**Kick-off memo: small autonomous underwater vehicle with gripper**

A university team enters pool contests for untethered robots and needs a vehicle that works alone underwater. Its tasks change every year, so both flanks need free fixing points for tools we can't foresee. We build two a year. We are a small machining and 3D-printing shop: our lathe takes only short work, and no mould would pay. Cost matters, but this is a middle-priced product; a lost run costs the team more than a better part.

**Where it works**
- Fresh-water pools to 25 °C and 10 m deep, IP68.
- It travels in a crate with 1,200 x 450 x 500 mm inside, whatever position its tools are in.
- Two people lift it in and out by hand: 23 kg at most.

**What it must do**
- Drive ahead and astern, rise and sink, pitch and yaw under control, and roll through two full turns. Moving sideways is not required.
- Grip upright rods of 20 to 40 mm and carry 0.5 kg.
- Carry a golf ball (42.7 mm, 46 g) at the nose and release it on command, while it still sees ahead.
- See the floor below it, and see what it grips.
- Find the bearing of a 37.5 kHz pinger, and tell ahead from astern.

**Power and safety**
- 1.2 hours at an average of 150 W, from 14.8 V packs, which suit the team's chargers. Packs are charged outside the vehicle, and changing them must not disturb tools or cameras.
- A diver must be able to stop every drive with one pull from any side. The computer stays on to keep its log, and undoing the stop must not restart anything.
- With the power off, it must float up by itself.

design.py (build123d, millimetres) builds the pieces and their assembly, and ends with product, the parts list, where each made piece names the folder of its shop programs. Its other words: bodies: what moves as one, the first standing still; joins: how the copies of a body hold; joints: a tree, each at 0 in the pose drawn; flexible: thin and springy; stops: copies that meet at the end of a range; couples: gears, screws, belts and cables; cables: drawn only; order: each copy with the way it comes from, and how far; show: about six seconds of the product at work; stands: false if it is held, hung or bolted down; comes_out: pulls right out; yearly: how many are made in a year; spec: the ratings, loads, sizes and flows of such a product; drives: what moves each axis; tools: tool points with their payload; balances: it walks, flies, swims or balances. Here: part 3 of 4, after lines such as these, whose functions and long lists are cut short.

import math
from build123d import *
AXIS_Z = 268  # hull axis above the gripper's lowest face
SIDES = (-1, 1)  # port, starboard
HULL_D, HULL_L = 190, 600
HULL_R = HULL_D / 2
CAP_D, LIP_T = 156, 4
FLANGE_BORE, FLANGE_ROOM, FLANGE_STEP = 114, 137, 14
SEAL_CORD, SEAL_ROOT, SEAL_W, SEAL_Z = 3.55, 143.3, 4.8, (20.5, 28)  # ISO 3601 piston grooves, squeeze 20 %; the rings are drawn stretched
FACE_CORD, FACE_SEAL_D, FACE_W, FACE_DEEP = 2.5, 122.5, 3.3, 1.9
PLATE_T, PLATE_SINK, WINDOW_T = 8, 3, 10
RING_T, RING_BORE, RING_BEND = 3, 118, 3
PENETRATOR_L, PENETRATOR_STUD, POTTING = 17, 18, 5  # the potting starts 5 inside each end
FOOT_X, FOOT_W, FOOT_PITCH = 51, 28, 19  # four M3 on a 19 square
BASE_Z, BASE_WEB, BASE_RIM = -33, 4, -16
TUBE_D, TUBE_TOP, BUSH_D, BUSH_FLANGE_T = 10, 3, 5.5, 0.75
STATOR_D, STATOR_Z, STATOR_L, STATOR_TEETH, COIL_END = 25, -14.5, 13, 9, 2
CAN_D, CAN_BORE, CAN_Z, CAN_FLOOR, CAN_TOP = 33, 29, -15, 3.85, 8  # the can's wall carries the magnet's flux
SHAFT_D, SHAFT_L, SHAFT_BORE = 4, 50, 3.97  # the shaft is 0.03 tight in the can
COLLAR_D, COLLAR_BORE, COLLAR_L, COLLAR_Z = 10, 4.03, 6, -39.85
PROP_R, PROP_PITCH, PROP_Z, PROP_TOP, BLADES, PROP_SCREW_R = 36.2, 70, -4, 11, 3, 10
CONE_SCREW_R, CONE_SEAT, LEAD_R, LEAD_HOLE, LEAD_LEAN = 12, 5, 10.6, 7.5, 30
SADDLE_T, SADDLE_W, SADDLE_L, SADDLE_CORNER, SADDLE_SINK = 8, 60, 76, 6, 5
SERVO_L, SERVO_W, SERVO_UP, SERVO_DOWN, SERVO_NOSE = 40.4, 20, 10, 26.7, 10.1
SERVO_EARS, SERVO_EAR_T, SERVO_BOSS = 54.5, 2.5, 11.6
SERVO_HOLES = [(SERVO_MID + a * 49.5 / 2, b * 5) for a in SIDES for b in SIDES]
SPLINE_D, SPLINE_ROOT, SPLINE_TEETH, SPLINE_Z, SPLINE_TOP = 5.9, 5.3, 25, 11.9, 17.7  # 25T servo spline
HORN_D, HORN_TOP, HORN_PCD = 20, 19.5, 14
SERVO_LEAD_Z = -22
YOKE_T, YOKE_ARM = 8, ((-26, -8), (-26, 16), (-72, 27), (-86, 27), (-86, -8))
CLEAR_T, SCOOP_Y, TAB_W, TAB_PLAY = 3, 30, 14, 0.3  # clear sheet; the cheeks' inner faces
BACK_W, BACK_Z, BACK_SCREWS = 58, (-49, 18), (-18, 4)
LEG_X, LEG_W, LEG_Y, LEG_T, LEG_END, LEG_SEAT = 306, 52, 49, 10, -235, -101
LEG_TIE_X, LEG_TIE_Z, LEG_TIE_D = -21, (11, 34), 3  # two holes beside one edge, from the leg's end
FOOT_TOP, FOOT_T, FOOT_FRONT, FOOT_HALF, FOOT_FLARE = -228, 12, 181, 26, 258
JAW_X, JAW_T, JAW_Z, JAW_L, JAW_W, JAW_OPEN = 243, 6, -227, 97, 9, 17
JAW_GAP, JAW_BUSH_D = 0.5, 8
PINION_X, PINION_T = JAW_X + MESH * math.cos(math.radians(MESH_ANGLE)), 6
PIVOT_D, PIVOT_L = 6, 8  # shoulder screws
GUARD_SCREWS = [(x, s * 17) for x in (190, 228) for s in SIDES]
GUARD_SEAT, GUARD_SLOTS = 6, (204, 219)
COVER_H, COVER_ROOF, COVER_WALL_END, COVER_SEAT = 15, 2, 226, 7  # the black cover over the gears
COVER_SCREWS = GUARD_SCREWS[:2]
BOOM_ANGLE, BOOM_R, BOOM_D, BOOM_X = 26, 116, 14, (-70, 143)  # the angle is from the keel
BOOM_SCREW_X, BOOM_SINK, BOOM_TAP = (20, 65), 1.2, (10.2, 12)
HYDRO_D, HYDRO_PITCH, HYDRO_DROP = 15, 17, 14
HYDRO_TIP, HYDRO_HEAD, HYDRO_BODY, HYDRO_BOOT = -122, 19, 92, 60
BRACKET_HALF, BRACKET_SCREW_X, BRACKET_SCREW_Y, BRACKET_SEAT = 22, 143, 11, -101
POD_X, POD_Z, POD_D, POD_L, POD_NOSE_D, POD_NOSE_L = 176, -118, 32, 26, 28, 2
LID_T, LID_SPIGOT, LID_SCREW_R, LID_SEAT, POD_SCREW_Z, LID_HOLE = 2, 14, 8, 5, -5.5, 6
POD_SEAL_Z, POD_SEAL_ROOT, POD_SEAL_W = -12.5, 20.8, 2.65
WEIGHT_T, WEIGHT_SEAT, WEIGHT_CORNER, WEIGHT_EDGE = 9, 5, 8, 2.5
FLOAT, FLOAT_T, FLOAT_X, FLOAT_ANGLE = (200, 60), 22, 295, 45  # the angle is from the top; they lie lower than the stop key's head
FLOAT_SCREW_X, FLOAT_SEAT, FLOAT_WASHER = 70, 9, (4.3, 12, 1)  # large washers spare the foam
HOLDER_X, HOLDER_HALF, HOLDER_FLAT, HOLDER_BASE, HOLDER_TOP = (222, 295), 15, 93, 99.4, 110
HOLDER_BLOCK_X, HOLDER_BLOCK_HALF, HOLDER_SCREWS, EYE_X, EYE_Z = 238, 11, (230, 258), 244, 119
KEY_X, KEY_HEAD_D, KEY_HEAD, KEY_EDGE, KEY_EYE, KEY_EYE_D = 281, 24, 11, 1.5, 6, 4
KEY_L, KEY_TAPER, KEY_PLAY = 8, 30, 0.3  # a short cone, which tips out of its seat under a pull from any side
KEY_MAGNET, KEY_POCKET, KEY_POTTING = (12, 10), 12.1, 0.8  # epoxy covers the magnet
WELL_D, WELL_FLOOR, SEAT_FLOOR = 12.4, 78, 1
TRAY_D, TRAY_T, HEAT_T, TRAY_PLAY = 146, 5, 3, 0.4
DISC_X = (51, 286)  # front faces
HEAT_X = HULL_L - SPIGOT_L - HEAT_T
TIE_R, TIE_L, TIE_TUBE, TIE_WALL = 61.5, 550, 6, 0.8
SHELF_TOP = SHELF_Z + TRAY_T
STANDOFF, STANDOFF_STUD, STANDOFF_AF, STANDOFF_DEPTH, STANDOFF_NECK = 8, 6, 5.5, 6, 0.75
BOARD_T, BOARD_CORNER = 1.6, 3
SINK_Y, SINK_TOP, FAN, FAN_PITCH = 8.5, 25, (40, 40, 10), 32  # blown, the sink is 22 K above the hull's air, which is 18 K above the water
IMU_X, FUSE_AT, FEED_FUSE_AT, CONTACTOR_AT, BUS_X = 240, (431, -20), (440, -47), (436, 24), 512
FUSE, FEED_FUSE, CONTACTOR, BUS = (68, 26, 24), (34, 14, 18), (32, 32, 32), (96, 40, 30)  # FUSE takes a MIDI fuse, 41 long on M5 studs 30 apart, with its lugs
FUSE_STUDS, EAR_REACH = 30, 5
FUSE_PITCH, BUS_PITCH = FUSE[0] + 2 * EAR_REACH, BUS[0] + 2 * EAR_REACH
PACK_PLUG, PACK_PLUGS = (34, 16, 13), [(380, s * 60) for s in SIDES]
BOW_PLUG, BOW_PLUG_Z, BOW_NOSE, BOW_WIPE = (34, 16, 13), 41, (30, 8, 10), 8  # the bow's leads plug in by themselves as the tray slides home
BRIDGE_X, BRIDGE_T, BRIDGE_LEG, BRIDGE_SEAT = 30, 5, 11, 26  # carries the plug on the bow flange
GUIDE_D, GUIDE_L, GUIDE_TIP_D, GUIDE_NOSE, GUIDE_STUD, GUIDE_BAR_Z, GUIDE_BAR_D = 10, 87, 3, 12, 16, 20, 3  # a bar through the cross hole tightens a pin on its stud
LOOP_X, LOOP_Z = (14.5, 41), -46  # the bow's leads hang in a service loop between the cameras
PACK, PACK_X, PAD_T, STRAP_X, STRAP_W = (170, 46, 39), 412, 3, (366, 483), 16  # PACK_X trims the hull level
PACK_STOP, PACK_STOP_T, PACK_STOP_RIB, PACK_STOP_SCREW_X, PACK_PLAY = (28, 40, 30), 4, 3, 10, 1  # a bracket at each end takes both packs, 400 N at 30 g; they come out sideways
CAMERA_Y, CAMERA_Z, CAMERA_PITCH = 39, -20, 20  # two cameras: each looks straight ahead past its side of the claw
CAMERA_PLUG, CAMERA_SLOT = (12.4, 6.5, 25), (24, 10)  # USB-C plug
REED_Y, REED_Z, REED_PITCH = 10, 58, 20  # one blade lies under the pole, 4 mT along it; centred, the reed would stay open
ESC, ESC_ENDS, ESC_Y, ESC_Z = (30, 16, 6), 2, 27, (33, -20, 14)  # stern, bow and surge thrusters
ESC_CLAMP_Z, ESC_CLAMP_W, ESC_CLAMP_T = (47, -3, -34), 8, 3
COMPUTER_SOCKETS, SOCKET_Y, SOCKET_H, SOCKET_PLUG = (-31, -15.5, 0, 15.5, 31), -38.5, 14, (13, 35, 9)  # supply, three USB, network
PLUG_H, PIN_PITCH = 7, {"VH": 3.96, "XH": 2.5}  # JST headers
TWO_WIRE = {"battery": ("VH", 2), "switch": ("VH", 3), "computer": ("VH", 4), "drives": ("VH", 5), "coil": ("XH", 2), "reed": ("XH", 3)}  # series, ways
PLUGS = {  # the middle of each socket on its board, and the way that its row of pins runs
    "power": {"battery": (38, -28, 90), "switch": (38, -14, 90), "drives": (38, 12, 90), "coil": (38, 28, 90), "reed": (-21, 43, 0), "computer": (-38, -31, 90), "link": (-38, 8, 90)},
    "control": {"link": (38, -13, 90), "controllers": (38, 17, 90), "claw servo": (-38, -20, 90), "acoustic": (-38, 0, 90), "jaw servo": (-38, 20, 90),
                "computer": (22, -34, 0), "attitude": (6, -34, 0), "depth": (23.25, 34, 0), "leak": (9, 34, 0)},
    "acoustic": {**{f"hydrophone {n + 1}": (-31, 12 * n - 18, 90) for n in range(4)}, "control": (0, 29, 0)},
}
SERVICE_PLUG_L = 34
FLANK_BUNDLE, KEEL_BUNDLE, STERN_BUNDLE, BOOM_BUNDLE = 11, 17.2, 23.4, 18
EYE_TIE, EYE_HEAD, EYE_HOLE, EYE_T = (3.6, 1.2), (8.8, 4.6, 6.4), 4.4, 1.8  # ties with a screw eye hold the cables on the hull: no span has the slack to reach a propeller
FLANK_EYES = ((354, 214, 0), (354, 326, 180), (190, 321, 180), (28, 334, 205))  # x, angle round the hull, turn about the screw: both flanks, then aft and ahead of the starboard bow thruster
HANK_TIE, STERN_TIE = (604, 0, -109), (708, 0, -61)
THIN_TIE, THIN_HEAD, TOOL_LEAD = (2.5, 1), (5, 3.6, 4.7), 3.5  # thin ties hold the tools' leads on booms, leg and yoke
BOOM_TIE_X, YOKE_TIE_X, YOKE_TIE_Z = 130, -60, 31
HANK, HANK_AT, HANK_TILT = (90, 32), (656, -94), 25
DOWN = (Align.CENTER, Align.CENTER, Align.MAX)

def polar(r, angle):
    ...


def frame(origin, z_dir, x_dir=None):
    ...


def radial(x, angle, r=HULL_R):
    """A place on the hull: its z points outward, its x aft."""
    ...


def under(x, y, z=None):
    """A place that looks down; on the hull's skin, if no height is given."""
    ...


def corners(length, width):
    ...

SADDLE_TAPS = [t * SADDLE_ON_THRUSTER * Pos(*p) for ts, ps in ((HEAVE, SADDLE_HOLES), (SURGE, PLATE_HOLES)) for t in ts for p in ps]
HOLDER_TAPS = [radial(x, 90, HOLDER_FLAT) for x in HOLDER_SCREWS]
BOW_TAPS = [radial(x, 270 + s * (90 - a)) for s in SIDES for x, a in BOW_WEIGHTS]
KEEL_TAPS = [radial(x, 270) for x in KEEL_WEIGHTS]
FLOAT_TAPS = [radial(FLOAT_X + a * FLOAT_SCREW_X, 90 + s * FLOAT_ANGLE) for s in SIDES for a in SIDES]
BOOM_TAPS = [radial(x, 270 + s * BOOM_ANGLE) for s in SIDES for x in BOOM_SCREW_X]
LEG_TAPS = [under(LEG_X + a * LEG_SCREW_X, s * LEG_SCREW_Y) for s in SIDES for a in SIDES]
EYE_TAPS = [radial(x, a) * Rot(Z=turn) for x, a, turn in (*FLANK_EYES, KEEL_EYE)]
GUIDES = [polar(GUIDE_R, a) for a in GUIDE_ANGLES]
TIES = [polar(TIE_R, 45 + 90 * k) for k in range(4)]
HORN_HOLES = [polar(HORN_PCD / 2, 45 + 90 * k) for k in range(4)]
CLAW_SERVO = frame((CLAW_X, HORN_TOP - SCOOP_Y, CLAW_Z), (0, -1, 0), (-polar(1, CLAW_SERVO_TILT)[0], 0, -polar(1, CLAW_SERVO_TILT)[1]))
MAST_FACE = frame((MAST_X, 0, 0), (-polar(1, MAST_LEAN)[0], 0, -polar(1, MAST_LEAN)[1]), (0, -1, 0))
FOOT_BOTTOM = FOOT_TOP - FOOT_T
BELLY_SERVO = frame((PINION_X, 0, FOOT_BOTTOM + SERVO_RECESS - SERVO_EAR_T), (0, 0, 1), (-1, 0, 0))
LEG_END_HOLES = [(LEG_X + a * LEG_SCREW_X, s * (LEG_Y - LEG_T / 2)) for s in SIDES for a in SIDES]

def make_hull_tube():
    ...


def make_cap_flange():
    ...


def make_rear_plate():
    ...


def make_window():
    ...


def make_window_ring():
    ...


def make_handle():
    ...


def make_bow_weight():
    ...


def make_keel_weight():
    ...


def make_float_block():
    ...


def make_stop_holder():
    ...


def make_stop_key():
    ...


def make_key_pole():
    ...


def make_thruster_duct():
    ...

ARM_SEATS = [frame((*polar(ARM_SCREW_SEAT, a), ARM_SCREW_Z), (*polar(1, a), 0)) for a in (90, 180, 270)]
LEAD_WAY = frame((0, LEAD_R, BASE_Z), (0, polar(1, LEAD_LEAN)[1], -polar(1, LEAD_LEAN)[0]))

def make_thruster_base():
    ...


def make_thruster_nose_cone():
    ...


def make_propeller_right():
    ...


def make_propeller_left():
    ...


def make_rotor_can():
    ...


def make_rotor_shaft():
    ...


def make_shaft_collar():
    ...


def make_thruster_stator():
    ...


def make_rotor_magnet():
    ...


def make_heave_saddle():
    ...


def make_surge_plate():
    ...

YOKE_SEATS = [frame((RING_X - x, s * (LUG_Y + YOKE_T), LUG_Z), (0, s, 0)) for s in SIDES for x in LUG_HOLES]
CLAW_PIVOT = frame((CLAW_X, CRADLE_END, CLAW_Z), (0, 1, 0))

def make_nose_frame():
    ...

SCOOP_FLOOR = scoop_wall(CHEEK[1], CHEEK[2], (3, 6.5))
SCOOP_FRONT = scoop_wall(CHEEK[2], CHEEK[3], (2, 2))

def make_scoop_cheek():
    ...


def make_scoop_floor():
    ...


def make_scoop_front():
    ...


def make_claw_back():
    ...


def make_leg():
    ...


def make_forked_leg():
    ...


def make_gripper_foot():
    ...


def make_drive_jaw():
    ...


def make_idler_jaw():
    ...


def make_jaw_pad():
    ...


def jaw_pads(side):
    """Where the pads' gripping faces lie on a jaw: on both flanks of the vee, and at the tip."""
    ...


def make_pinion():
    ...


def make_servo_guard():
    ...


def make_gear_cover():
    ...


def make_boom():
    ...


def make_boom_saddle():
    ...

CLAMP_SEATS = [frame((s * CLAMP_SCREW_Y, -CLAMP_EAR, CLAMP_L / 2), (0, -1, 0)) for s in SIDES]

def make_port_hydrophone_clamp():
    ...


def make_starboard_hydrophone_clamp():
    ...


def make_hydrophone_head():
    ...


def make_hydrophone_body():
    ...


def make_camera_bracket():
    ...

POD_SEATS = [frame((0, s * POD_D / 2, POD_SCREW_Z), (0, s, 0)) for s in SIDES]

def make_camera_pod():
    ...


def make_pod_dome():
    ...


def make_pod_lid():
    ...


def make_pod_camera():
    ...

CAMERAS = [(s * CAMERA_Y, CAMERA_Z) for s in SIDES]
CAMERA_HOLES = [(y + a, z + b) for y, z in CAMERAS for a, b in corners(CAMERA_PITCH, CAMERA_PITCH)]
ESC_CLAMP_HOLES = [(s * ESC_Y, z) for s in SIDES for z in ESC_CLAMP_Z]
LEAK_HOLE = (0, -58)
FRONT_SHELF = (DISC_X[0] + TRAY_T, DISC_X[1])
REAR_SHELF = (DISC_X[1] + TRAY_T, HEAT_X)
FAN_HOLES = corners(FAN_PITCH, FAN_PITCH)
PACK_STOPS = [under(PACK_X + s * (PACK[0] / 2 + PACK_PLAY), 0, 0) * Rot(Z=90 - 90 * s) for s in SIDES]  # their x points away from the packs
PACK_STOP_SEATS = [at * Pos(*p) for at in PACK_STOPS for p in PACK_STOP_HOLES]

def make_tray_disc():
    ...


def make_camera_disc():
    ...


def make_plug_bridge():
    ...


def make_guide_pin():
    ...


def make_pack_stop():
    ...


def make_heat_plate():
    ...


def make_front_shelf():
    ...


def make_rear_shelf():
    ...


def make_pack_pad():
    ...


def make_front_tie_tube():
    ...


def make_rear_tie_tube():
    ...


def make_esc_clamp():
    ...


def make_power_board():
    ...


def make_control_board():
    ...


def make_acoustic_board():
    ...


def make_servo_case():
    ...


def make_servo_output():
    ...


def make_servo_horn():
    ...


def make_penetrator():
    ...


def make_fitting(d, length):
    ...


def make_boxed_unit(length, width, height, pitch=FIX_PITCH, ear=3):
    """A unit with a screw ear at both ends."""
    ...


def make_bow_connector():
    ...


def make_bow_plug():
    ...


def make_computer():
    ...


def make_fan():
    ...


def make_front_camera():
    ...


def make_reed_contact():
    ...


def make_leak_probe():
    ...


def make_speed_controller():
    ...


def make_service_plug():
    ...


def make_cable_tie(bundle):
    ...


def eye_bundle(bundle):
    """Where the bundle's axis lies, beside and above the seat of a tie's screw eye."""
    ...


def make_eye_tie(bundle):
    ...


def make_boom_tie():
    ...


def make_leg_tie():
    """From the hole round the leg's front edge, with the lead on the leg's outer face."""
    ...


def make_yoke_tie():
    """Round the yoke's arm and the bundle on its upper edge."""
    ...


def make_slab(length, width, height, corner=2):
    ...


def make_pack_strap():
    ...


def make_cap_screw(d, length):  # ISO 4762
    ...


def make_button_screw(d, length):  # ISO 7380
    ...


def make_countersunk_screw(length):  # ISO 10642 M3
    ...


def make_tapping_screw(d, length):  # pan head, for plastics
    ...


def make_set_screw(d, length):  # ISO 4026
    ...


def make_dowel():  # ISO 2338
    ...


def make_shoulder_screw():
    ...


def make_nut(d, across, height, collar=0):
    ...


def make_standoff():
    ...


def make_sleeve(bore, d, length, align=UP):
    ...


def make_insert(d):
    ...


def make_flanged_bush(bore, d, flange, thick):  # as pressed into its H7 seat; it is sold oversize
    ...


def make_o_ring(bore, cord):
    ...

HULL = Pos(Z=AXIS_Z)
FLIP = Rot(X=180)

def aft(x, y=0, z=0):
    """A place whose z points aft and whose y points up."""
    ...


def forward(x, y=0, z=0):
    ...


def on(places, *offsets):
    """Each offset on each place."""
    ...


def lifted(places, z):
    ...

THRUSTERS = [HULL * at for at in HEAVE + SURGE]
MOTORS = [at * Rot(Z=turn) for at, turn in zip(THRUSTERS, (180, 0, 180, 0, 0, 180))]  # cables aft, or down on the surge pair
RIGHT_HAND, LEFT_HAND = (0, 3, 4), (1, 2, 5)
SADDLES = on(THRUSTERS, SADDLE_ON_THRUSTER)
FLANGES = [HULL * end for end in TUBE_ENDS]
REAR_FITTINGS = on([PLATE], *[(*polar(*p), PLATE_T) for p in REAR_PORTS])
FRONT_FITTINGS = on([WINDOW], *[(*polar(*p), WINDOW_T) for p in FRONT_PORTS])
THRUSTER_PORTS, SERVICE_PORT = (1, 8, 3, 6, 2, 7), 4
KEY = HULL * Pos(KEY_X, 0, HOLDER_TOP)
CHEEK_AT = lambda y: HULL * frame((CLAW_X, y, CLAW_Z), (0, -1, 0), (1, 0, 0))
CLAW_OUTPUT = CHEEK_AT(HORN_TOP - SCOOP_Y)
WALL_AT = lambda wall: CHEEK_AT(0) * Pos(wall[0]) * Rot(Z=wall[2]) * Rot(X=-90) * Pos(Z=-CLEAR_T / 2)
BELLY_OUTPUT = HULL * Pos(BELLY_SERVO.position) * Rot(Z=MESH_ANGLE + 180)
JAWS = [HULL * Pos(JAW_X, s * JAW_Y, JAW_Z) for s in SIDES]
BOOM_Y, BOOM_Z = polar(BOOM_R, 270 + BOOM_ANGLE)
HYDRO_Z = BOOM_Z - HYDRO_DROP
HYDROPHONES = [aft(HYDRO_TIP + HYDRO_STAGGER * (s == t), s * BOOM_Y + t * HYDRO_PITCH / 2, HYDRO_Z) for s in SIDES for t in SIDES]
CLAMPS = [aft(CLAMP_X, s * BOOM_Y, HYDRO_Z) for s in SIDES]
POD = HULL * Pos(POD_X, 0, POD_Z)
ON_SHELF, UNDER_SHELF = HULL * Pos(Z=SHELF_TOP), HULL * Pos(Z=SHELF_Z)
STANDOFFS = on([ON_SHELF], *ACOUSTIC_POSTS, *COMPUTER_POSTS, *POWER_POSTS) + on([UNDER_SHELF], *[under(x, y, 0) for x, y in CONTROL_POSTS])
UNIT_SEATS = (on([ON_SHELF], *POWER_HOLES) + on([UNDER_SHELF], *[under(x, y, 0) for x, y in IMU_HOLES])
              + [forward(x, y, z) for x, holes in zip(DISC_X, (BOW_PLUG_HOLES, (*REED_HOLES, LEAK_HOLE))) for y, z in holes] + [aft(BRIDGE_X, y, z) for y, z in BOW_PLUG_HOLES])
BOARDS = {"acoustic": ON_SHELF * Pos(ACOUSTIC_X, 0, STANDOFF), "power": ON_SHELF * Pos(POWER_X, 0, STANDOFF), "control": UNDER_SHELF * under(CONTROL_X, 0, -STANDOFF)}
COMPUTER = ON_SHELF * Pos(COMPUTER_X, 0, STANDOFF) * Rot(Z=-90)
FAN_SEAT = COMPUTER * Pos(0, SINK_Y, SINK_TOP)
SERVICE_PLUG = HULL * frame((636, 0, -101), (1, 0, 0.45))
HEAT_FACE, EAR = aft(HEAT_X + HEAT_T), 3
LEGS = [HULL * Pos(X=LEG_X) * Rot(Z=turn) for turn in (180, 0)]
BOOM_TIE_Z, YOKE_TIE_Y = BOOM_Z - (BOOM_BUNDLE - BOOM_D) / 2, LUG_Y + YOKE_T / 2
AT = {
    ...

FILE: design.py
    "Keel weight": lifted(KEEL_TAPS, 0),
    "Weight screw": lifted(BOW_TAPS + KEEL_TAPS, WEIGHT_SEAT),
    "Float block": [HULL * radial(FLOAT_X, 90 + s * FLOAT_ANGLE) for s in SIDES],
    "Float washer": lifted(FLOAT_TAPS, FLOAT_SEAT),
    "Float screw": lifted(FLOAT_TAPS, FLOAT_SEAT + FLOAT_WASHER[2]),
    "Stop holder": [HULL],
    "Holder screw": lifted(HOLDER_TAPS, HOLDER_BASE - HOLDER_FLAT),
    "Stop key": [KEY],
    "Key pole": [HULL * Pos(KEY_X, 0, WELL_FLOOR)],
    "Key magnet": on([KEY], (0, 0, KEY_POTTING - KEY_L)),
    "Thruster duct": THRUSTERS,
    "Heave saddle": SADDLES[:4],
    "Surge plate": SADDLES[4:],
    "Duct insert": on(THRUSTERS, *[frame((FOOT_X, y, z), (1, 0, 0)) for y, z in corners(FOOT_PITCH, FOOT_PITCH)]),
    "Duct screw": on(SADDLES, *[under(x, y, 0.1) for x, y in corners(FOOT_PITCH, FOOT_PITCH)]),
    "Saddle screw": lifted(SADDLE_TAPS, SADDLE_T - SADDLE_SINK),
    "Thruster base": MOTORS,
    "Thruster bush": on(MOTORS, (0, 0, TUBE_TOP), Pos(Z=BASE_Z) * FLIP),
    "Thruster stator": on(MOTORS, (0, 0, STATOR_Z)),
    "Rotor can": MOTORS,
    "Rotor magnet": on(MOTORS, (0, 0, STATOR_Z + 1)),
    "Rotor shaft": on(MOTORS, (0, 0, CAN_TOP)),
    "Shaft collar": on(MOTORS, (0, 0, COLLAR_Z)),
    "Collar screw with thread lock": on(MOTORS, frame((SHAFT_D / 2 + 3, 0, COLLAR_Z + COLLAR_L / 2), (1, 0, 0))),
    "Propeller right": [MOTORS[k] for k in RIGHT_HAND],
    "Propeller left": [MOTORS[k] for k in LEFT_HAND],
    "Propeller screw with thread lock": on(MOTORS, *[(s * PROP_SCREW_R, 0, PROP_TOP) for s in SIDES]),
    "Thruster nose cone": MOTORS,
    "Cone screw": on(MOTORS, *[under(s * CONE_SCREW_R, 0, BASE_Z - CONE_SEAT) for s in SIDES]),
    "Arm screw": on(THRUSTERS, *ARM_SEATS),
    "Nose frame": [HULL],
    "Lug screw": lifted(YOKE_SEATS, 0),
    "Lug nut": on(lifted(YOKE_SEATS, -YOKE_T - RING_T), FLIP),
    "Nose insert": on([HULL * CLAW_SERVO], *SERVO_HOLES) + [HULL * CLAW_PIVOT],
    "Mast insert": on([HULL * MAST_FACE], *[(0, z) for z in BACK_SCREWS]),
    "Claw back": [HULL * MAST_FACE],
    "Claw screw": on([HULL * MAST_FACE], *[(0, z, CLEAR_T - 0.1) for z in BACK_SCREWS]),
    "Horn screw with locking patch": on([CHEEK_AT(-SCOOP_Y)], *[(x, y, CLEAR_T) for x, y in HORN_HOLES]),
    "Servo case": [HULL * CLAW_SERVO, HULL * BELLY_SERVO],
    "Servo output": [CLAW_OUTPUT, BELLY_OUTPUT],
    "Servo horn": [CLAW_OUTPUT],
    "Servo screw with thread lock": on([HULL * CLAW_SERVO], *[(x, y, SERVO_EAR_T) for x, y in SERVO_HOLES]) + on([HULL * BELLY_SERVO], *[under(x, y, 0) for x, y in SERVO_HOLES]),
    "Spline screw with locking patch": [CLAW_OUTPUT * Pos(Z=HORN_TOP), BELLY_OUTPUT * Pos(Z=SPLINE_Z + PINION_T + 0.8)],
    "Scoop cheek": [CHEEK_AT(-SCOOP_Y), CHEEK_AT(SCOOP_Y + CLEAR_T)],
    "Scoop floor": [WALL_AT(SCOOP_FLOOR)],
    "Scoop front": [WALL_AT(SCOOP_FRONT)],
    "Pivot screw with locking patch": [HULL * CLAW_PIVOT] + on(JAWS, (0, 0, FOOT_TOP - JAW_Z)),
    "Leg": LEGS[:1],
    "Forked leg": LEGS[1:],
    "Leg screw": [HULL * under(at.position.X, at.position.Y, LEG_SEAT) for at in LEG_TAPS],
    "Leg insert": [HULL * under(x, y, LEG_END) for x, y in LEG_END_HOLES],
    "Gripper foot": [HULL],
    "Foot screw": [HULL * under(x, y, FOOT_BOTTOM) for x, y in LEG_END_HOLES],
    "Drive jaw": JAWS[:1],
    "Idler jaw": JAWS[1:],
    "Jaw pad": [jaw * at for jaw, s in zip(JAWS, SIDES) for at in jaw_pads(s)],
    "Jaw bush": on(JAWS, FLIP),
    "Jaw washer": on(JAWS, (0, 0, JAW_T)),
    "Pinion": [BELLY_OUTPUT * Pos(Z=SPLINE_Z)],
    "Pinion washer": [BELLY_OUTPUT * Pos(Z=SPLINE_Z + PINION_T)],
    "Servo guard": [HULL],
    "Guard screw": [HULL * under(x, y, FOOT_BOTTOM - GUARD_SEAT) for x, y in GUARD_SCREWS],
    "Gear cover": [HULL],
    "Cover screw": on([HULL], *[(x, y, FOOT_TOP + COVER_SEAT) for x, y in COVER_SCREWS]),
    "Boom": [HULL * radial(0, 270 + s * BOOM_ANGLE, BOOM_R) for s in SIDES],
    "Boom saddle": [HULL * radial(0, 270 + s * BOOM_ANGLE, 0) for s in SIDES],

    "Boom screw": lifted(BOOM_TAPS, BOOM_R + BOOM_D / 2 - BOOM_SINK - HULL_R),
    "Port hydrophone clamp": CLAMPS[:1],
    "Starboard hydrophone clamp": CLAMPS[1:],
    "Boom end screw": on(CLAMPS, Pos(Y=HYDRO_DROP) * FLIP),
    "Clamp screw": on(CLAMPS, *CLAMP_SEATS),
    "Hydrophone body": HYDROPHONES,
    "Hydrophone head": HYDROPHONES,
    "Camera bracket": [HULL],
    "Bracket screw": [HULL * under(BRACKET_SCREW_X, s * BRACKET_SCREW_Y, BRACKET_SEAT) for s in SIDES],
    "Pod lid": [POD],
    "Lid screw": on([POD], *[(s * LID_SCREW_R, 0, LID_SEAT) for s in SIDES]),
    "Cable potting": [POD],
    "Pod O-ring": on([POD], (0, 0, POD_SEAL_Z)),
    "Camera pod": [POD],
    "Pod dome": on([POD], (0, 0, -POD_L)),
    "Pod screw": on([POD], *POD_SEATS),
    "Down camera": [POD],
    "Heat plate": [aft(HEAT_X)],
    "Speed controller": on([HEAT_FACE], *[(s * ESC_Y, z) for z in ESC_Z for s in SIDES]),
    "ESC clamp": on([HEAT_FACE], *[(s * ESC_Y, 0) for s in SIDES]),
    "ESC screw": on([HEAT_FACE], *[(y, z, ESC[2] + ESC_CLAMP_T) for y, z in ESC_CLAMP_HOLES]),
    "Tie rod": [forward(HULL_L - FLANGE_STEP + 8 - TIE_L, y, z) for y, z in TIES],
    "Rear tie tube": [aft(REAR_SHELF[0], y, z) for y, z in TIES],
    "Front tie tube": [aft(FRONT_SHELF[0], y, z) for y, z in TIES],
    "Tie nut": [forward(DISC_X[0], y, z) for y, z in TIES],
    "Tray disc": [aft(DISC_X[1])],
    "Camera disc": [aft(DISC_X[0])],
    "Front shelf": [UNDER_SHELF],
    "Rear shelf": [UNDER_SHELF],
    "Standoff": STANDOFFS,
    "Board screw": on(STANDOFFS, (0, 0, STANDOFF + BOARD_T)),
    "Acoustic board": [BOARDS["acoustic"]],
    "Power board": [BOARDS["power"]],
    "Control board": [BOARDS["control"]],
    "Computer": [COMPUTER],
    "Fan": [FAN_SEAT],
    "Fan screw": on([FAN_SEAT], *[(x, y, FAN[2]) for x, y in FAN_HOLES]),
    "Attitude unit": [UNDER_SHELF * under(IMU_X, 0, 0) * Rot(Z=90)],
    "Main fuse": [ON_SHELF * Pos(*FUSE_AT)],
    "Feed fuse": [ON_SHELF * Pos(*FEED_FUSE_AT)],
    "Contactor": [ON_SHELF * Pos(*CONTACTOR_AT)],
    "Distribution block": [ON_SHELF * Pos(X=BUS_X) * Rot(Z=90)],
    "Pack connector": on([ON_SHELF], *PACK_PLUGS),
    "Bow connector": [forward(DISC_X[0], 0, BOW_PLUG_Z)],
    "Bow plug": [aft(BRIDGE_X, 0, BOW_PLUG_Z)],
    "Plug bridge": FLANGES[:1],
    "Bridge screw": on(FLANGES[:1], *[(x, y, BRIDGE_SEAT) for x, y in TIES[:2]]),
    "Guide pin": on(FLANGES[:1], *[(x, y, FLANGE_STEP) for x, y in GUIDES]),
    "Guide stud with thread lock": on(FLANGES[:1], *[(x, y, FLANGE_STEP + GUIDE_STUD / 2) for x, y in GUIDES]),
    "Tray insert": UNIT_SEATS + STANDOFFS + on([UNDER_SHELF], *PACK_STOP_SEATS),
    "Unit screw": on(UNIT_SEATS, (0, 0, EAR)),
    "Pack pad": [UNDER_SHELF * under(PACK_X, 0, 0)],
    "Battery pack": on([UNDER_SHELF], *[under(PACK_X, s * (PACK[1] + 1) / 2, -PAD_T) for s in SIDES]),
    "Pack strap": [HULL * Pos(X=x) for x in STRAP_X],
    "Pack stop": on([UNDER_SHELF], *PACK_STOPS),
    "Pack stop screw": on(on([UNDER_SHELF], *PACK_STOP_SEATS), (0, 0, PACK_STOP_T)),
    "Front camera": [forward(DISC_X[0], y, z) for y, z in CAMERAS],
    "Camera screw": [aft(FRONT_SHELF[0], y, z) for y, z in CAMERA_HOLES],
    "Reed contact": [forward(DISC_X[1], REED_Y, REED_Z)],
    "Leak probe": [forward(DISC_X[1], *LEAK_HOLE)],
    "Flank tie": lifted(EYE_TAPS[:-1], 0),
    "Keel tie": lifted(EYE_TAPS[-1:], 0),
    "Eye screw": lifted(EYE_TAPS, EYE_T),
    "Boom tie": [aft(BOOM_TIE_X, s * BOOM_Y, BOOM_TIE_Z) * Rot(Z=90 - 90 * s) for s in SIDES],
    "Leg tie": on(LEGS[1:], (LEG_TIE_X, LEG_Y, LEG_END + LEG_TIE_Z[1])),
    "Yoke tie": [aft(YOKE_TIE_X, YOKE_TIE_Y, YOKE_TIE_Z)],
    "Hank tie": [aft(*HANK_TIE) * Rot(Z=-90)],
    "Stern tie": [aft(*STERN_TIE) * Rot(Z=90)],
    "Service plug": [SERVICE_PLUG],
}


def copies(name, piece):
    return [at * piece for at in AT[name]]


if __name__ == "__main__":
    assembly = Compound(children=[
        *copies("Hull tube", make_hull_tube()),  # Hull tube
        *copies("Cap flange", make_cap_flange()),  # Cap flange
        *copies("Hull O-ring", make_o_ring(143, SEAL_CORD)),  # Hull O-ring
        *copies("Face O-ring", make_o_ring(120, FACE_CORD)),  # Face O-ring
        *copies("Flange screw", make_cap_screw(4, 20)),  # Flange screw
        *copies("Flange dowel", make_dowel()),  # Flange dowel
        *copies("Rear plate", make_rear_plate()),  # Rear plate
        *copies("Rear plate screw", make_cap_screw(4, 12)),  # Rear plate screw
        *copies("Window", make_window()),  # Window
        *copies("Window ring", make_window_ring()),  # Window ring
        *copies("Window screw", make_button_screw(4, 20)),  # Window screw
        *copies("Cable penetrator", make_penetrator()),  # Cable penetrator
        *copies("Power switch", make_fitting(16, 18)),  # Power switch
        *copies("Vent plug", make_fitting(13, 16)),  # Vent plug
        *copies("Depth sensor", make_fitting(13, 14)),  # Depth sensor
        *copies("Relief valve", make_fitting(15, 18)),  # Relief valve
        *copies("Blank plug", make_fitting(13, 16)),  # Blank plug
        *copies("Penetrator O-ring", make_o_ring(11.5, 1.5)),  # Penetrator O-ring
        *copies("Penetrator nut", make_nut(10, 16, 5)),  # Penetrator nut
        *copies("Handle", make_handle()),  # Handle
        *copies("Handle screw", make_cap_screw(4, 30)),  # Handle screw
        *copies("Bow weight", make_bow_weight()),  # Bow weight
        *copies("Keel weight", make_keel_weight()),  # Keel weight
        *copies("Weight screw", make_cap_screw(4, 14)),  # Weight screw
        *copies("Float block", make_float_block()),  # Float block
        *copies("Float washer", make_sleeve(*FLOAT_WASHER)),  # Float washer
        *copies("Float screw", make_cap_screw(4, 20)),  # Float screw
        *copies("Stop holder", make_stop_holder()),  # Stop holder
        *copies("Holder screw", make_cap_screw(4, 16)),  # Holder screw
        *copies("Stop key", make_stop_key()),  # Stop key
        *copies("Key pole", make_key_pole()),  # Key pole
        *copies("Key magnet", make_sleeve(0, *KEY_MAGNET)),  # Key magnet
        *copies("Thruster duct", make_thruster_duct()),  # Thruster duct
        *copies("Heave saddle", make_heave_saddle()),  # Heave saddle
        *copies("Surge plate", make_surge_plate()),  # Surge plate
        *copies("Duct insert", make_insert(3)),  # Duct insert
        *copies("Duct screw", make_countersunk_screw(12)),  # Duct screw
        *copies("Saddle screw", make_cap_screw(4, 12)),  # Saddle screw
        *copies("Thruster base", make_thruster_base()),  # Thruster base
        *copies("Thruster bush", make_flanged_bush(SHAFT_D, BUSH_D, 9.5, BUSH_FLANGE_T)),  # Thruster bush
        *copies("Thruster stator", make_thruster_stator()),  # Thruster stator
        *copies("Rotor can", make_rotor_can()),  # Rotor can
        *copies("Rotor magnet", make_rotor_magnet()),  # Rotor magnet
        *copies("Rotor shaft", make_rotor_shaft()),  # Rotor shaft
        *copies("Shaft collar", make_shaft_collar()),  # Shaft collar
        *copies("Collar screw with thread lock", make_set_screw(3, 3)),  # Collar screw with thread lock
        *copies("Propeller right", make_propeller_right()),  # Propeller right
        *copies("Propeller left", make_propeller_left()),  # Propeller left
        *copies("Propeller screw with thread lock", make_button_screw(3, 6)),  # Propeller screw with thread lock
        *copies("Thruster nose cone", make_thruster_nose_cone()),  # Thruster nose cone
        *copies("Cone screw", make_tapping_screw(2.9, 13)),  # Cone screw
        *copies("Arm screw", make_tapping_screw(2.2, 6.5)),  # Arm screw
        *copies("Nose frame", make_nose_frame()),  # Nose frame
        *copies("Lug screw", make_button_screw(3, 16)),  # Lug screw
        *copies("Lug nut", make_nut(3, 5.5, 2.4, 1.6)),  # Lug nut
        *copies("Nose insert", make_insert(4)),  # Nose insert
        *copies("Mast insert", make_insert(3)),  # Mast insert
        *copies("Claw back", make_claw_back()),  # Claw back
        *copies("Claw screw", make_countersunk_screw(8)),  # Claw screw
        *copies("Horn screw with locking patch", make_button_screw(3, 6)),  # Horn screw with locking patch
        *copies("Servo case", make_servo_case()),  # Servo case
        *copies("Servo output", make_servo_output()),  # Servo output
        *copies("Servo horn", make_servo_horn()),  # Servo horn
        *copies("Servo screw with thread lock", make_button_screw(4, 8)),  # Servo screw with thread lock
        *copies("Spline screw with locking patch", make_button_screw(3, 8)),  # Spline screw with locking patch
        *copies("Scoop cheek", make_scoop_cheek()),  # Scoop cheek
        *copies("Scoop floor", make_scoop_floor()),  # Scoop floor
        *copies("Scoop front", make_scoop_front()),  # Scoop front
        *copies("Pivot screw with locking patch", make_shoulder_screw()),  # Pivot screw with locking patch
        *copies("Leg", make_leg()),  # Leg
        *copies("Forked leg", make_forked_leg()),  # Forked leg
        *copies("Leg screw", make_cap_screw(4, 16)),  # Leg screw
        *copies("Leg insert", make_insert(4)),  # Leg insert
        *copies("Gripper foot", make_gripper_foot()),  # Gripper foot
        *copies("Foot screw", make_cap_screw(4, 12)),  # Foot screw
        *copies("Drive jaw", make_drive_jaw()),  # Drive jaw
        *copies("Idler jaw", make_idler_jaw()),  # Idler jaw
        *copies("Jaw pad", make_jaw_pad()),  # Jaw pad
        *copies("Jaw bush", make_flanged_bush(PIVOT_D, JAW_BUSH_D, 12, 1)),  # Jaw bush
        *copies("Jaw washer", make_sleeve(6.2, 12, 0.8)),  # Jaw washer
        *copies("Pinion", make_pinion()),  # Pinion
        *copies("Pinion washer", make_sleeve(3.2, 9, 0.8)),  # Pinion washer
        *copies("Servo guard", make_servo_guard()),  # Servo guard
        *copies("Guard screw", make_cap_screw(3, 12)),  # Guard screw
        *copies("Gear cover", make_gear_cover()),  # Gear cover
        *copies("Cover screw", make_cap_screw(3, 12)),  # Cover screw
        *copies("Boom", make_boom()),  # Boom
        *copies("Boom saddle", make_boom_saddle()),  # Boom saddle
        *copies("Boom screw", make_cap_screw(4, 35)),  # Boom screw
        *copies("Port hydrophone clamp", make_port_hydrophone_clamp()),  # Port hydrophone clamp
        *copies("Starboard hydrophone clamp", make_starboard_hydrophone_clamp()),  # Starboard hydrophone clamp
        *copies("Boom end screw", make_cap_screw(4, 12)),  # Boom end screw
        *copies("Clamp screw", make_tapping_screw(2.9, 13)),  # Clamp screw
        *copies("Hydrophone body", make_hydrophone_body()),  # Hydrophone body
        *copies("Hydrophone head", make_hydrophone_head()),  # Hydrophone head
        *copies("Camera bracket", make_camera_bracket()),  # Camera bracket
        *copies("Bracket screw", make_cap_screw(4, 16)),  # Bracket screw
        *copies("Pod lid", make_pod_lid()),  # Pod lid
        *copies("Lid screw", make_cap_screw(3, 10)),  # Lid screw
        *copies("Pod O-ring", make_o_ring(20, 2)),  # Pod O-ring
        *copies("Cable potting", make_sleeve(3.5, LID_HOLE - 0.04, LID_T + LID_SPIGOT, DOWN)),  # Cable potting
        *copies("Camera pod", make_camera_pod()),  # Camera pod
        *copies("Pod dome", make_pod_dome()),  # Pod dome
        *copies("Pod screw", make_button_screw(3, 8)),  # Pod screw
        *copies("Down camera", make_pod_camera()),  # Down camera
        *copies("Heat plate", make_heat_plate()),  # Heat plate
        *copies("Speed controller", make_speed_controller()),  # Speed controller
        *copies("ESC clamp", make_esc_clamp()),  # ESC clamp
        *copies("ESC screw", make_cap_screw(3, 12)),  # ESC screw
        *copies("Tie rod", make_sleeve(0, 4, TIE_L, DOWN)),  # Tie rod
        *copies("Rear tie tube", make_rear_tie_tube()),  # Rear tie tube
        *copies("Front tie tube", make_front_tie_tube()),  # Front tie tube
        *copies("Tie nut", make_nut(4, 7, 3.2, 1.8)),  # Tie nut
        *copies("Tray disc", make_tray_disc()),  # Tray disc
        *copies("Camera disc", make_camera_disc()),  # Camera disc
        *copies("Front shelf", make_front_shelf()),  # Front shelf
        *copies("Rear shelf", make_rear_shelf()),  # Rear shelf
        *copies("Standoff", make_standoff()),  # Standoff
        *copies("Board screw", make_button_screw(3, 6)),  # Board screw
        *copies("Acoustic board", make_acoustic_board()),  # Acoustic board
        *copies("Power board", make_power_board()),  # Power board
        *copies("Control board", make_control_board()),  # Control board
        *copies("Computer", make_computer()),  # Computer
        *copies("Fan", make_fan()),  # Fan
        *copies("Fan screw", make_button_screw(3, 16)),  # Fan screw
        *copies("Attitude unit", make_boxed_unit(34, 30, 14)),  # Attitude unit
        *copies("Main fuse", make_boxed_unit(*FUSE, FUSE_PITCH)),  # Main fuse
        *copies("Feed fuse", make_boxed_unit(*FEED_FUSE)),  # Feed fuse
        *copies("Contactor", make_boxed_unit(*CONTACTOR)),  # Contactor
        *copies("Distribution block", make_boxed_unit(*BUS, BUS_PITCH)),  # Distribution block
        *copies("Pack connector", make_boxed_unit(*PACK_PLUG)),  # Pack connector
        *copies("Bow connector", make_bow_connector()),  # Bow connector
        *copies("Bow plug", make_bow_plug()),  # Bow plug
        *copies("Plug bridge", make_plug_bridge()),  # Plug bridge
        *copies("Bridge screw", make_cap_screw(4, 20)),  # Bridge screw
        *copies("Guide pin", make_guide_pin()),  # Guide pin
        *copies("Guide stud with thread lock", make_set_screw(4, GUIDE_STUD)),  # Guide stud with thread lock
        *copies("Tray insert", make_insert(3)),  # Tray insert
        *copies("Unit screw", make_button_screw(3, 8)),  # Unit screw
        *copies("Pack pad", make_pack_pad()),  # Pack pad
        *copies("Battery pack", make_slab(*PACK, 4)),  # Battery pack
        *copies("Pack strap", make_pack_strap()),  # Pack strap
        *copies("Pack stop", make_pack_stop()),  # Pack stop
        *copies("Pack stop screw", make_button_screw(3, 8)),  # Pack stop screw
        *copies("Front camera", make_front_camera()),  # Front camera
        *copies("Camera screw", make_cap_screw(3, 10)),  # Camera screw
        *copies("Reed contact", make_reed_contact()),  # Reed contact
        *copies("Leak probe", make_leak_probe()),  # Leak probe
        *copies("Flank tie", make_eye_tie(FLANK_BUNDLE)),  # Flank tie
        *copies("Keel tie", make_eye_tie(KEEL_BUNDLE)),  # Keel tie
        *copies("Eye screw", make_button_screw(4, 10)),  # Eye screw
        *copies("Boom tie", make_boom_tie()),  # Boom tie
        *copies("Leg tie", make_leg_tie()),  # Leg tie
        *copies("Yoke tie", make_yoke_tie()),  # Yoke tie
        *copies("Hank tie", make_cable_tie(KEEL_BUNDLE)),  # Hank tie
        *copies("Stern tie", make_cable_tie(STERN_BUNDLE)),  # Stern tie
        *copies("Service plug", make_service_plug()),  # Service plug
    ])


# ---------------------------------------------------------------- cables, in hull coordinates


def cable(d, finish, *corners, widest=400):
    """A cable along a chain of corners, each rounded as widely as its two legs allow."""
    points = [c.position - HULL.position if isinstance(c, Location) else Vector(c) for c in corners]
    legs = [b - a for a, b in zip(points, points[1:])]
    turns = [0, *[math.tan(math.radians(a.get_angle(b)) / 2) for a, b in zip(legs, legs[1:])], 0]
    through = [(points[0], legs[0])]
    for k in range(1, len(legs)):
        if turns[k] < 0.001:
            through.append((points[k], legs[k]))
        else:
            reach = turns[k] * min(widest, legs[k - 1].length / sum(turns[k - 1:k + 1]), legs[k].length / sum(turns[k:k + 2]))
            through += [(points[k] + leg.normalized() * way * reach, leg) for way, leg in zip(SIDES, legs[k - 1:k + 1])]
    through.append((points[-1], legs[-1]))
    through = [stop for stop, after in zip(through, through[1:]) if (after[0] - stop[0]).length > 0.5] + through[-1:]
    return {"d": d, "finish": finish, "through": [["hull", [round(v, 2) for v in at + HULL.position], [round(v, 4) for v in leg.normalized()]] for at, leg in through]}


def wire(d, finish, *corners):
    return cable(d, finish, *corners, widest=5 * d)


def heading(at, along):
    """A place on a bundle: its x runs aft along it, its y to starboard."""
    along = Vector(along) * math.copysign(1, Vector(along).X)
    return HULL * frame(at, along.cross(Vector(0, 1, 0)), along)


def past(at, slot, before, after):
    """A cable's own line through a tie."""
    tie = at if isinstance(at, Location) else heading(at, (1, 0, 0))
    return [tie * Pos(x, *slot) for x in (before, math.copysign(3, before), math.copysign(3, after), after)]


def outside(fitting, ahead=30):
    return [fitting * Pos(Z=PENETRATOR_L + ahead), fitting * Pos(Z=PENETRATOR_L - POTTING)]


def inside(fitting, ahead=8):
    return [fitting * Pos(Z=POTTING - PENETRATOR_STUD), fitting * Pos(Z=-PENETRATOR_STUD - ahead)]


def plug(board, name, rise, aside=(0, 0)):
    """From a socket on a board straight up."""
    x, y = PLUGS[board][name][:2]
    return [BOARDS[board] * Pos(x + aside[0], y + aside[1], BOARD_T + PLUG_H + z) for z in (0, rise)]


def outer_way(name):
    """From the middle of a two-wire socket on the power board to its last pin."""
    series, ways = TWO_WIRE[name]
    return PIN_PITCH[series] * (ways - 1) / 2


def socket(k, ahead):
    """Into the plug in one of the computer's sockets."""
    return [COMPUTER * Pos(COMPUTER_SOCKETS[k], SOCKET_Y - SOCKET_PLUG[1] - y, BOARD_T + SOCKET_H / 2) for y in (ahead, 0)]


def hank(y):
    """One more turn of spare length, 210 long, that lies between the keel tie and the stern tie."""
    turn = HULL * frame((HANK_AT[0], y, HANK_AT[1]), (0, -1, 0), (polar(1, HANK_TILT)[0], 0, polar(1, HANK_TILT)[1]))
    return [turn * Pos(a * HANK[0] / 2, b * HANK[1] / 2) for a, b in ((-0.3, -1), (1, -1), (1, 1), (-1, 1), (-1, -1))]


def tail_loop(slot, x, y, z):
    """Spare length, out through the stern tie and back."""
    return [*past(STERN_TIE, slot, -12, 12), (x, y, z - 29), (x, y, z + 29), *past(STERN_TIE, (slot[0], -slot[1]), 12, -13)]


def keel_slot(k):
    """Seven cables lie round an eighth; the first is the lowest."""
    return polar(KEEL_BUNDLE / 2 - 2.6, 270 + k * 360 / 7)


def thruster_cable(k):
    s, motor, port = SIDES[k % 2], MOTORS[k], REAR_FITTINGS[THRUSTER_PORTS[k]]
    flank = FLANK_TIES[k % 2]
    way, keel, leave, stern, loop, back = (
        ([(213, s * 103, -49), *past(flank, (0, -2.6), -14, 12), *to_side(s, (442, 80, -73), (535, 28, -110))], 1, (676, 3, -103), (5.2, -7.5), (793, 9, -62), [(676, s * 12, -24)]),
        (to_side(s, (540, 50, -108)), 2, (655, 23, -110), (7.8, -3), (776, 16, -76), []),
        ([*past(flank, (0, 2.6), -20, 12), *to_side(s, (442, 82, -67), (535, 28, -100))], 3, (655, 17, -111), (2.6, -3), (784, 4, -72), [(678, s * 14, -36)]),
    )[k // 2]
    slot = keel_slot(s * keel)
    return cable(5, BLACK, *[motor * Pos(0, LEAD_R, z) for z in (STATOR_Z, BASE_Z + 4.5, BASE_Z)], motor * LEAD_WAY * Pos(Z=22), *way,
                 *past(KEEL_TIE, slot, -14, 8)[:3], *past(HANK_TIE, slot, -8, 10)[1:], *hank(s * (13, 23, 18)[k // 2]), *to_side(s, leave),
                 *tail_loop((s * stern[0], stern[1]), loop[0], s * loop[1], loop[2]), *back, *outside(port, 32))


def service_cable():
    """From its plug in the hank forward through both keel ties, back in a loop through the first, and in a second loop through the other."""
    return cable(5, BLACK, *[SERVICE_PLUG * Pos(Z=z) for z in (SERVICE_PLUG_L - 4, SERVICE_PLUG_L / 2, 0, -4)], *past(HANK_TIE, (0, 0), 12, -8)[:3], *past(KEEL_TIE, (0, 0), 8, -14)[1:],
                 (517, 0, -100), (518, -8, -146), (552, -4, -124), *past(KEEL_TIE, keel_slot(0), -12, 8)[:3], (586, -2, -117), (617, -23, -130), (614, -18, -170), (566, -12, -170), (569, 8, -126),
                 *past(HANK_TIE, keel_slot(0), -10, 12), (662, 0, -109), *tail_loop((0, -7.5), 770, 0, -68), *outside(REAR_FITTINGS[SERVICE_PORT], 36))


def tool_cable(k, start, end, port, arch=(), ahead=24):
    """From a tool to the tie on the starboard bow, taut under the thruster to the next, up to the tie on the yoke and into the window, clear of the cameras."""
    slot = polar(3.6 if k else 0, 72 * k)
    under_duct, round_rim = [[heading(*place) * Pos(0, *slot) for place in places] for places in (UNDER_DUCT, ROUND_RIM)]
    return cable(TOOL_LEAD, BLACK, *start, *past(FLANK_TIES[2], slot, 12, -12), *under_duct, *past(FLANK_TIES[3], slot, 10, -9), *(arch or round_rim),
                 *past((YOKE_TIE_X, YOKE_TIE_Y, YOKE_TIE_Z), slot, 10, -9), *end, *outside(FRONT_FITTINGS[port], ahead))


def along_boom(k):
    """From a hydrophone to the tie round its boom."""
    (x, y, _), s = (HYDROPHONES[k] * Pos(Z=HYDRO_BODY + HYDRO_BOOT)).position, SIDES[k // 2]
    return [(x, y, HYDRO_Z), (x + 20, y, HYDRO_Z), *past((BOOM_TIE_X, s * BOOM_Y, BOOM_TIE_Z), polar(BOOM_BUNDLE / 2 - 2, 270 + 15 * SIDES[k % 2]), -20, 14)]


def controller_leads(k):
    s, z, row, riser = SIDES[k % 2], ESC_Z[k // 2], (13, 3, 8)[k // 2], (547, 555, 549)[k // 2]
    land = lambda up: [(HEAT_X - 9, s * 2, z + up), (ESC_X, s * 2, z + up), (ESC_X, s * (ESC_Y - ESC[0] / 2), z + up)]
    ribbon = 2.5 * (k - 2.5)
    return [
        *[wire(2.5, finish, (BUS_X + BUS[1] / 2, s * row, at), (BUS_X + 28, s * row, at), *land(up)) for finish, at, up in ((RED, 23, 4.5), (BLACK, 13, -4.5))],
        wire(1.5, WHITE, *plug("control", "controllers", 14, (0, -ribbon)), (265, ribbon - 38, -22), (299, ribbon - 38, -22), (309, ribbon - 20, -43), (335, ribbon, -43), (riser, ribbon, -43), (riser, s * 13, z), *land(0)[1:]),
    ]


def to_side(s, *corners):
    """Corners given for starboard, on either side."""
    return [(x, s * y, z) for x, y, z in corners]


def phase_lead(k):
    """To a controller far from its penetrator, so that the heat plate comes off the flange far enough to pull the bullet plugs."""
    way, z = (([(575, 52, 23), (593, 44, -15)], ESC_Z[1]), ([(580, 58, -1), (579, 59, 15), (583, 45, 34)], ESC_Z[0]), ([(580, 23, -16), (589, 8, -11), (597, 11, 10)], ESC_Z[2]))[k // 2]
    return wire(4, BLACK, *inside(REAR_FITTINGS[THRUSTER_PORTS[k]], 10), *to_side(SIDES[k % 2], *way, (HEAT_X + HEAT_T + ESC[2] + ESC_ENDS, ESC_Y + 10, z)))


def pack_leads(s):
    """From a pack to its connector, and on to the main fuse and the minus bar."""
    front, (x, y) = PACK_X - PACK[0] / 2, PACK_PLUGS[1]
    plus, minus = [[(x + end * PACK_PLUG[0] / 2, y + pin, 17) for end in SIDES] for pin in (-3.5, 3.5)]
    stud = FUSE_AT[0] - FUSE_STUDS / 2
    return [
        wire(4.5, RED, *to_side(s, (front, 30, -10), (315, 34, -10), (317, 55, -4), (327, 55, 16), plus[0])),
        wire(4.5, BLACK, *to_side(s, (front, 25, -22), (309, 27, -23), (313, 57, -19), (335, 62, 13), minus[0])),
        wire(4.5, RED, *to_side(s, plus[1], (stud - 2, y - 3.5, 18), (stud - 2, s * FUSE_AT[1] + FUSE[1] / 2, 21))),
        wire(4.5, BLACK, *to_side(s, minus[1], (466, 63, 17), (478, 44, 17), (BUS_X - BUS[1] / 2, 42, 17))),
    ]


def bow_leads(port):
    """From the window in a loop to the plug on its bridge, and from the back of the tray's connector to a board.
    The loop is 150 long or more: the plug is wired in the hand, outside the flange, and the window lifts 110 off its seal."""
    start, stud = inside(FRONT_FITTINGS[port], LOOP_X[0] + LIP_T + WINDOW_T - PENETRATOR_STUD)
    pin = 4.5 * (-3, -2, 0, 2, 3, -1, 1)[port]
    way = (
        [(70, -14, 41), (72, -44, 21), (83, -51, -8), (94, -39, -32), *plug("control", "jaw servo", 17)[::-1]],
        [(63, -10, 42), *plug("acoustic", "hydrophone 1", 15)[::-1]],
        plug("acoustic", "hydrophone 2", 15.4)[::-1],
        plug("acoustic", "hydrophone 3", 15.4)[::-1],
        [(63, 14, 42), *plug("acoustic", "hydrophone 4", 15)[::-1]],
        [(65, -4, 46), (85, 10, 49), (88, 51, 27), (87, 53, -8), (97, 38, -32), *plug("control", "claw servo", 17)[::-1]],
        [(90, 4, 42), (126, 14, 36), *socket(1, 16)],
    )[port]
    (fore, back), rise, gather = LOOP_X, BRIDGE_X - 3 * TOOL_LEAD, (-18, -16, -4, -16, -18, -6, -6)[port]
    loop = [(fore, gather), (fore, LOOP_Z), (back, LOOP_Z), (back, -14), (rise, 14), (rise, BOW_PLUG_Z), (BRIDGE_X, BOW_PLUG_Z)]
    return [wire(TOOL_LEAD, BLACK, start, stud, *[(x, pin, z) for x, z in loop]), wire(3.5, BLACK, (DISC_X[0], pin, BOW_PLUG_Z), *way)]


def camera_lead(s, k, *way):
    return wire(3, BLACK, *[(DISC_X[0] + CAMERA_PLUG[2] + x, s * CAMERA_Y, CAMERA_Z) for x in (0, 8)], *way, *socket(k, 11))


BLACK, RED, WHITE, GREY = "black rubber", "red silicone", "white plastic", "grey plastic"
PAIR = ((RED, 1.25), (BLACK, -1.25))  # two wires from neighbouring pins
ESC_X = HEAT_X + HEAT_T + ESC[2] / 2 + 1
*FLANK_TIES, KEEL_TIE = [heading((at * Pos(0, *eye_bundle(bundle))).position, Plane(at).x_dir) for at, bundle in zip(EYE_TAPS, [FLANK_BUNDLE] * len(FLANK_EYES) + [KEEL_BUNDLE])]
UNDER_DUCT, ROUND_RIM = [((125, 100, -48), (1, 0, 0)), ((75, 102, -47), (1, 0, -0.2))], [((-8, 100, -8), (1, 0.2, -0.7)), ((-32, 72, 28), (1, 0.6, -0.6))]  # the bundle's middle and its way
LEG_LEAD = [(LEG_X - LEG_W / 2 + 2.2, LEG_Y + TOOL_LEAD / 2, LEG_END + LEG_TIE_Z[1] + z) for z in (-14, -3, 3, 45)]
SERVO_GLAND = [Pos(SERVO_NOSE - SERVO_L - x, 0, SERVO_LEAD_Z) for x in (4, 20, 34)]
LANYARD = [("hull", (208, 0, 122), (1, 0, -0.1)), ("hull", (EYE_X, 0, EYE_Z), (1, 0, 0)), ("stop key", (KEY_X, 0, HOLDER_TOP + KEY_EYE), (1, 0, 0)),
           ("hull", (317, 0, 118), (1, 0, 0)), ("hull", (326, 0, 109), (0, 0, -1)), ("hull", (317, 0, 100), (-1, 0, 0)), ("hull", (HOLDER_X[1], 0, 102), (-1, 0, 0.1))]

# Rails and who hangs on them; each penetrator is potted, so a cable ends on both sides of it
#   14.8 V, 80 A: two 4S 8 Ah packs, each on its connector (12 AWG) -> 80 A fuse -> 100 A relay (8 AWG) -> fuse block, which feeds all eight drives:
#       six 15 A fuses (18 AWG) -> 30 A controllers -> thrusters, 14 A each and 70 A together at most
#       7.5 A fuse (18 AWG) -> two converters on the power board, each 7.4 V 5 A -> control board -> claw servo, jaw servo, 3.1 A each stalled, with their own potentiometers;
#       the control board measures each servo's current, and stops closing at the rated 1 A
#   14.8 V, 1.4 A: 80 A fuse -> 5 A feed fuse beside it (18 AWG) -> power board -> rotary switch in the rear plate -> 5 V converter and the relay's coil
#   Stop: the coil runs through the reed contact, which the stop key's magnet holds shut, and a transistor that the control board arms. Pulling the key cuts all drives;
#       the control board reads the contact and disarms, so that putting the key back starts nothing
#   5 V, 5 A: power board -> computer (2.9 A with its fan and three USB cameras, 4 A in peaks) and control board (0.25 A) -> attitude unit
#   3.3 V: control board -> microcontroller, depth sensor and current monitors (I2C), leak probe, acoustic board -> four hydrophones; six pulse lines -> controllers; serial line -> computer
# The packs are charged outside the hull, on a balancing charger. With the two releasable ties undone, the spare cable at the stern lets the tray out by 500, and packs and fuses are in the open at 310; with the keel's eye unscrewed it comes right out
CABLES = [
    *[thruster_cable(k) for k in range(6)],
    service_cable(),
    tool_cable(0, [*along_boom(0), (208, -47, -114), (230, -8, -115), (228, 52, -104), (224, 84, -65)], [(-96, 56, 39), (-83, 10, 42), (-73, -20, 40)], 1),
    tool_cable(1, [*along_boom(1), (204, -41, -113), (223, -7, -111), (222, 52, -100), (230, 88, -51)], [(-97, 62, 39), (-90, 20, 48)], 2, [(20, 104, 9), (-14, 102, 39), (-37, 75, 38)]),

    tool_cable(2, [*along_boom(2), (187, 54, -110), (222, 79, -84), (228, 87, -60)], [(-87, 55, 37), (-80, 36, 38)], 3, [(6, 102, 7), (-25, 81, 36)]),
    tool_cable(3, [*along_boom(3), (182, 59, -108), (212, 76, -86), (216, 82, -65)], [(-82, 54, 32), (-78, 41, 21)], 4),
    tool_cable(4, [POD * Pos(Z=-LID_T - LID_SPIGOT), POD, (POD_X, 0, -107), (POD_X, 40, -107), (186, 67, -88), (215, 85, -78), (214, 90, -64)],
               [(-92, 62, 36), (-99, 26, 32), (-93, 15, 4), (-111, 9, -61), (-75, 4, -49)], 6, ahead=26),
    tool_cable(5, [*[HULL * BELLY_SERVO * at for at in SERVO_GLAND], (274, 57, -252), *LEG_LEAD, (246, 82, -100), (226, 96, -58)], [(-104, 65, 36), (-98, 0, 42), (-78, -36, 32)], 0),
    cable(3.5, BLACK, *[HULL * CLAW_SERVO * at for at in SERVO_GLAND[:2]], (-107, 4, 70), (-96, -2, 20), (-84, -4, -24), (-80, -6, -73), (-51, -8, -69), (-61, -12, -20), *outside(FRONT_FITTINGS[5], 26)),
    {"d": 2.5, "finish": "white fabric", "through": [[body, [x, y, z + AXIS_Z], list(heading)] for body, (x, y, z), heading in LANYARD]},
    # inside
    *[lead for k in range(6) for lead in controller_leads(k)],
    *[phase_lead(k) for k in range(6)],
    *[lead for s in SIDES for lead in pack_leads(s)],
    wire(6.5, RED, (FUSE_AT[0] + FUSE[0] / 2, FUSE_AT[1], 19), (487, -22, 19), (488, 22, 37), (CONTACTOR_AT[0] + CONTACTOR[0] / 2, 15, 34)),
    wire(6.5, RED, (CONTACTOR_AT[0] + CONTACTOR[0] / 2, 32, 30), (BUS_X - BUS[1] / 2, 32, 30)),
    wire(2.5, RED, (FUSE_AT[0] + FUSE_STUDS / 2, FUSE_AT[1] - FUSE[1] / 2, 21), (FUSE_AT[0] + FUSE_STUDS / 2, FEED_FUSE_AT[1] + FEED_FUSE[1] / 2, 21)),
    wire(2.5, RED, *plug("power", "battery", 13, (0, -outer_way("battery"))), (430, -45, 37), (430, -45, SHELF_TOP + FEED_FUSE[2])),
    *[wire(2.5, finish, *plug("power", name, 22, (0, end * outer_way(name))), (BUS_X - 12, y, 48), (BUS_X - 12, y, SHELF_TOP + BUS[2]))
      for finish, name, end, y in ((BLACK, "battery", 1, -26), (RED, "drives", -1, 5), (BLACK, "drives", 1, 10))],
    wire(3, RED, *plug("power", "switch", 22), (530, -8, 46), *inside(REAR_FITTINGS[0])[::-1]),
    *[wire(1.5, finish, *plug("power", "coil", 10, (0, a)), (CONTACTOR_AT[0] - CONTACTOR[0] / 2, 28 + 4 * a, 36)) for finish, a in PAIR],
    *[wire(1.5, finish, *plug("power", "reed", 12, (math.copysign(outer_way("reed"), a), 0)), (302, 13 - a, 45), (272, REED_Y - a, 45), (272, REED_Y - a, 65), (DISC_X[1] - 6, REED_Y - a, 65)) for finish, a in PAIR],
    wire(3, RED, *plug("power", "computer", 14), (298, -12, 42), (276, -12, 40), (268, -54, 28), (147, -54, 26), *socket(4, 11)),
    wire(4, GREY, *plug("power", "link", 16), (306, 55, 31), (307, 56, -18), (289, 40, -21), (262, 36, -28), *plug("control", "link", 16)[::-1]),
    wire(3, GREY, *plug("control", "computer", 12), (192, 56, -24), (200, 57, 32), (224, 44, 35), COMPUTER * Pos(-44, -8, BOARD_T)),
    wire(2, BLACK, FAN_SEAT * Pos(FAN[0] / 2, 0, 3), FAN_SEAT * Pos(42, 0, 3), COMPUTER * Pos(42, SINK_Y, BOARD_T)),
    wire(3, GREY, *plug("control", "attitude", 22), (196, 2, -36), (210, 0, -4), (IMU_X - 15, 0, -4)),
    wire(3, GREY, *plug("control", "depth", 20), (265, -26, -28), (301, -25, -28), (310, 4, -47), (340, 11, -47), (547, 11, -47), (553, 12, -12), (577, -5, -6), *inside(REAR_FITTINGS[10], 7)[::-1]),
    *[wire(1.5, finish, *plug("control", "leak", 26, (a, 0)), (262, a, -65), (DISC_X[1] - 3, a, -65)) for finish, a in PAIR],
    wire(4, GREY, *plug("control", "acoustic", 21), (107, 55, -31), (106, 54, 38), *plug("acoustic", "control", 12.4)[::-1]),
    *[lead for port in range(7) for lead in bow_leads(port)],
    camera_lead(-1, 2, (112, -53, -17), (122, -51, 33), (133, -8, 33)),
    camera_lead(1, 0, (122, 53, -17), (134, 53, 25)),
    wire(3.5, "blue plastic", *inside(REAR_FITTINGS[SERVICE_PORT], 14), (560, -17, -46), (540, -40, -31), (524, -53, -30), (310, -53, -30), (270, -50, -22), (131, -53, -19), (131, -51, 31), (134, -18, 29), *socket(3, 12)),
]


# ---------------------------------------------------------------- product


def nth(name, *numbers):
    """Names of copies: those numbered, or all."""
    return [f"{name}-{n}" for n in numbers or range(1, len(AT[name]) + 1)]


def share(name, k, of=6):
    """The numbers of the copies that belong to the k-th of several like assemblies."""
    each = len(AT[name]) // of
    return range(k * each + 1, (k + 1) * each + 1)


def way(at, local=(0, 0, 1)):
    return [round(v, 5) for v in (at * Pos(*local)).position - at.position]


def put(name, *numbers, travel=25, side=(0, 0, 1)):
    """Steps that bring copies in from one side of their own frame; those from the same way go together."""
    steps = {}
    for copy in nth(name, *numbers):
        steps.setdefault(tuple(way(AT[name][int(copy.rpartition("-")[2]) - 1], side)), []).append(copy)
    return [{"put": names, "from": list(direction), "travel": travel} for direction, names in steps.items()]
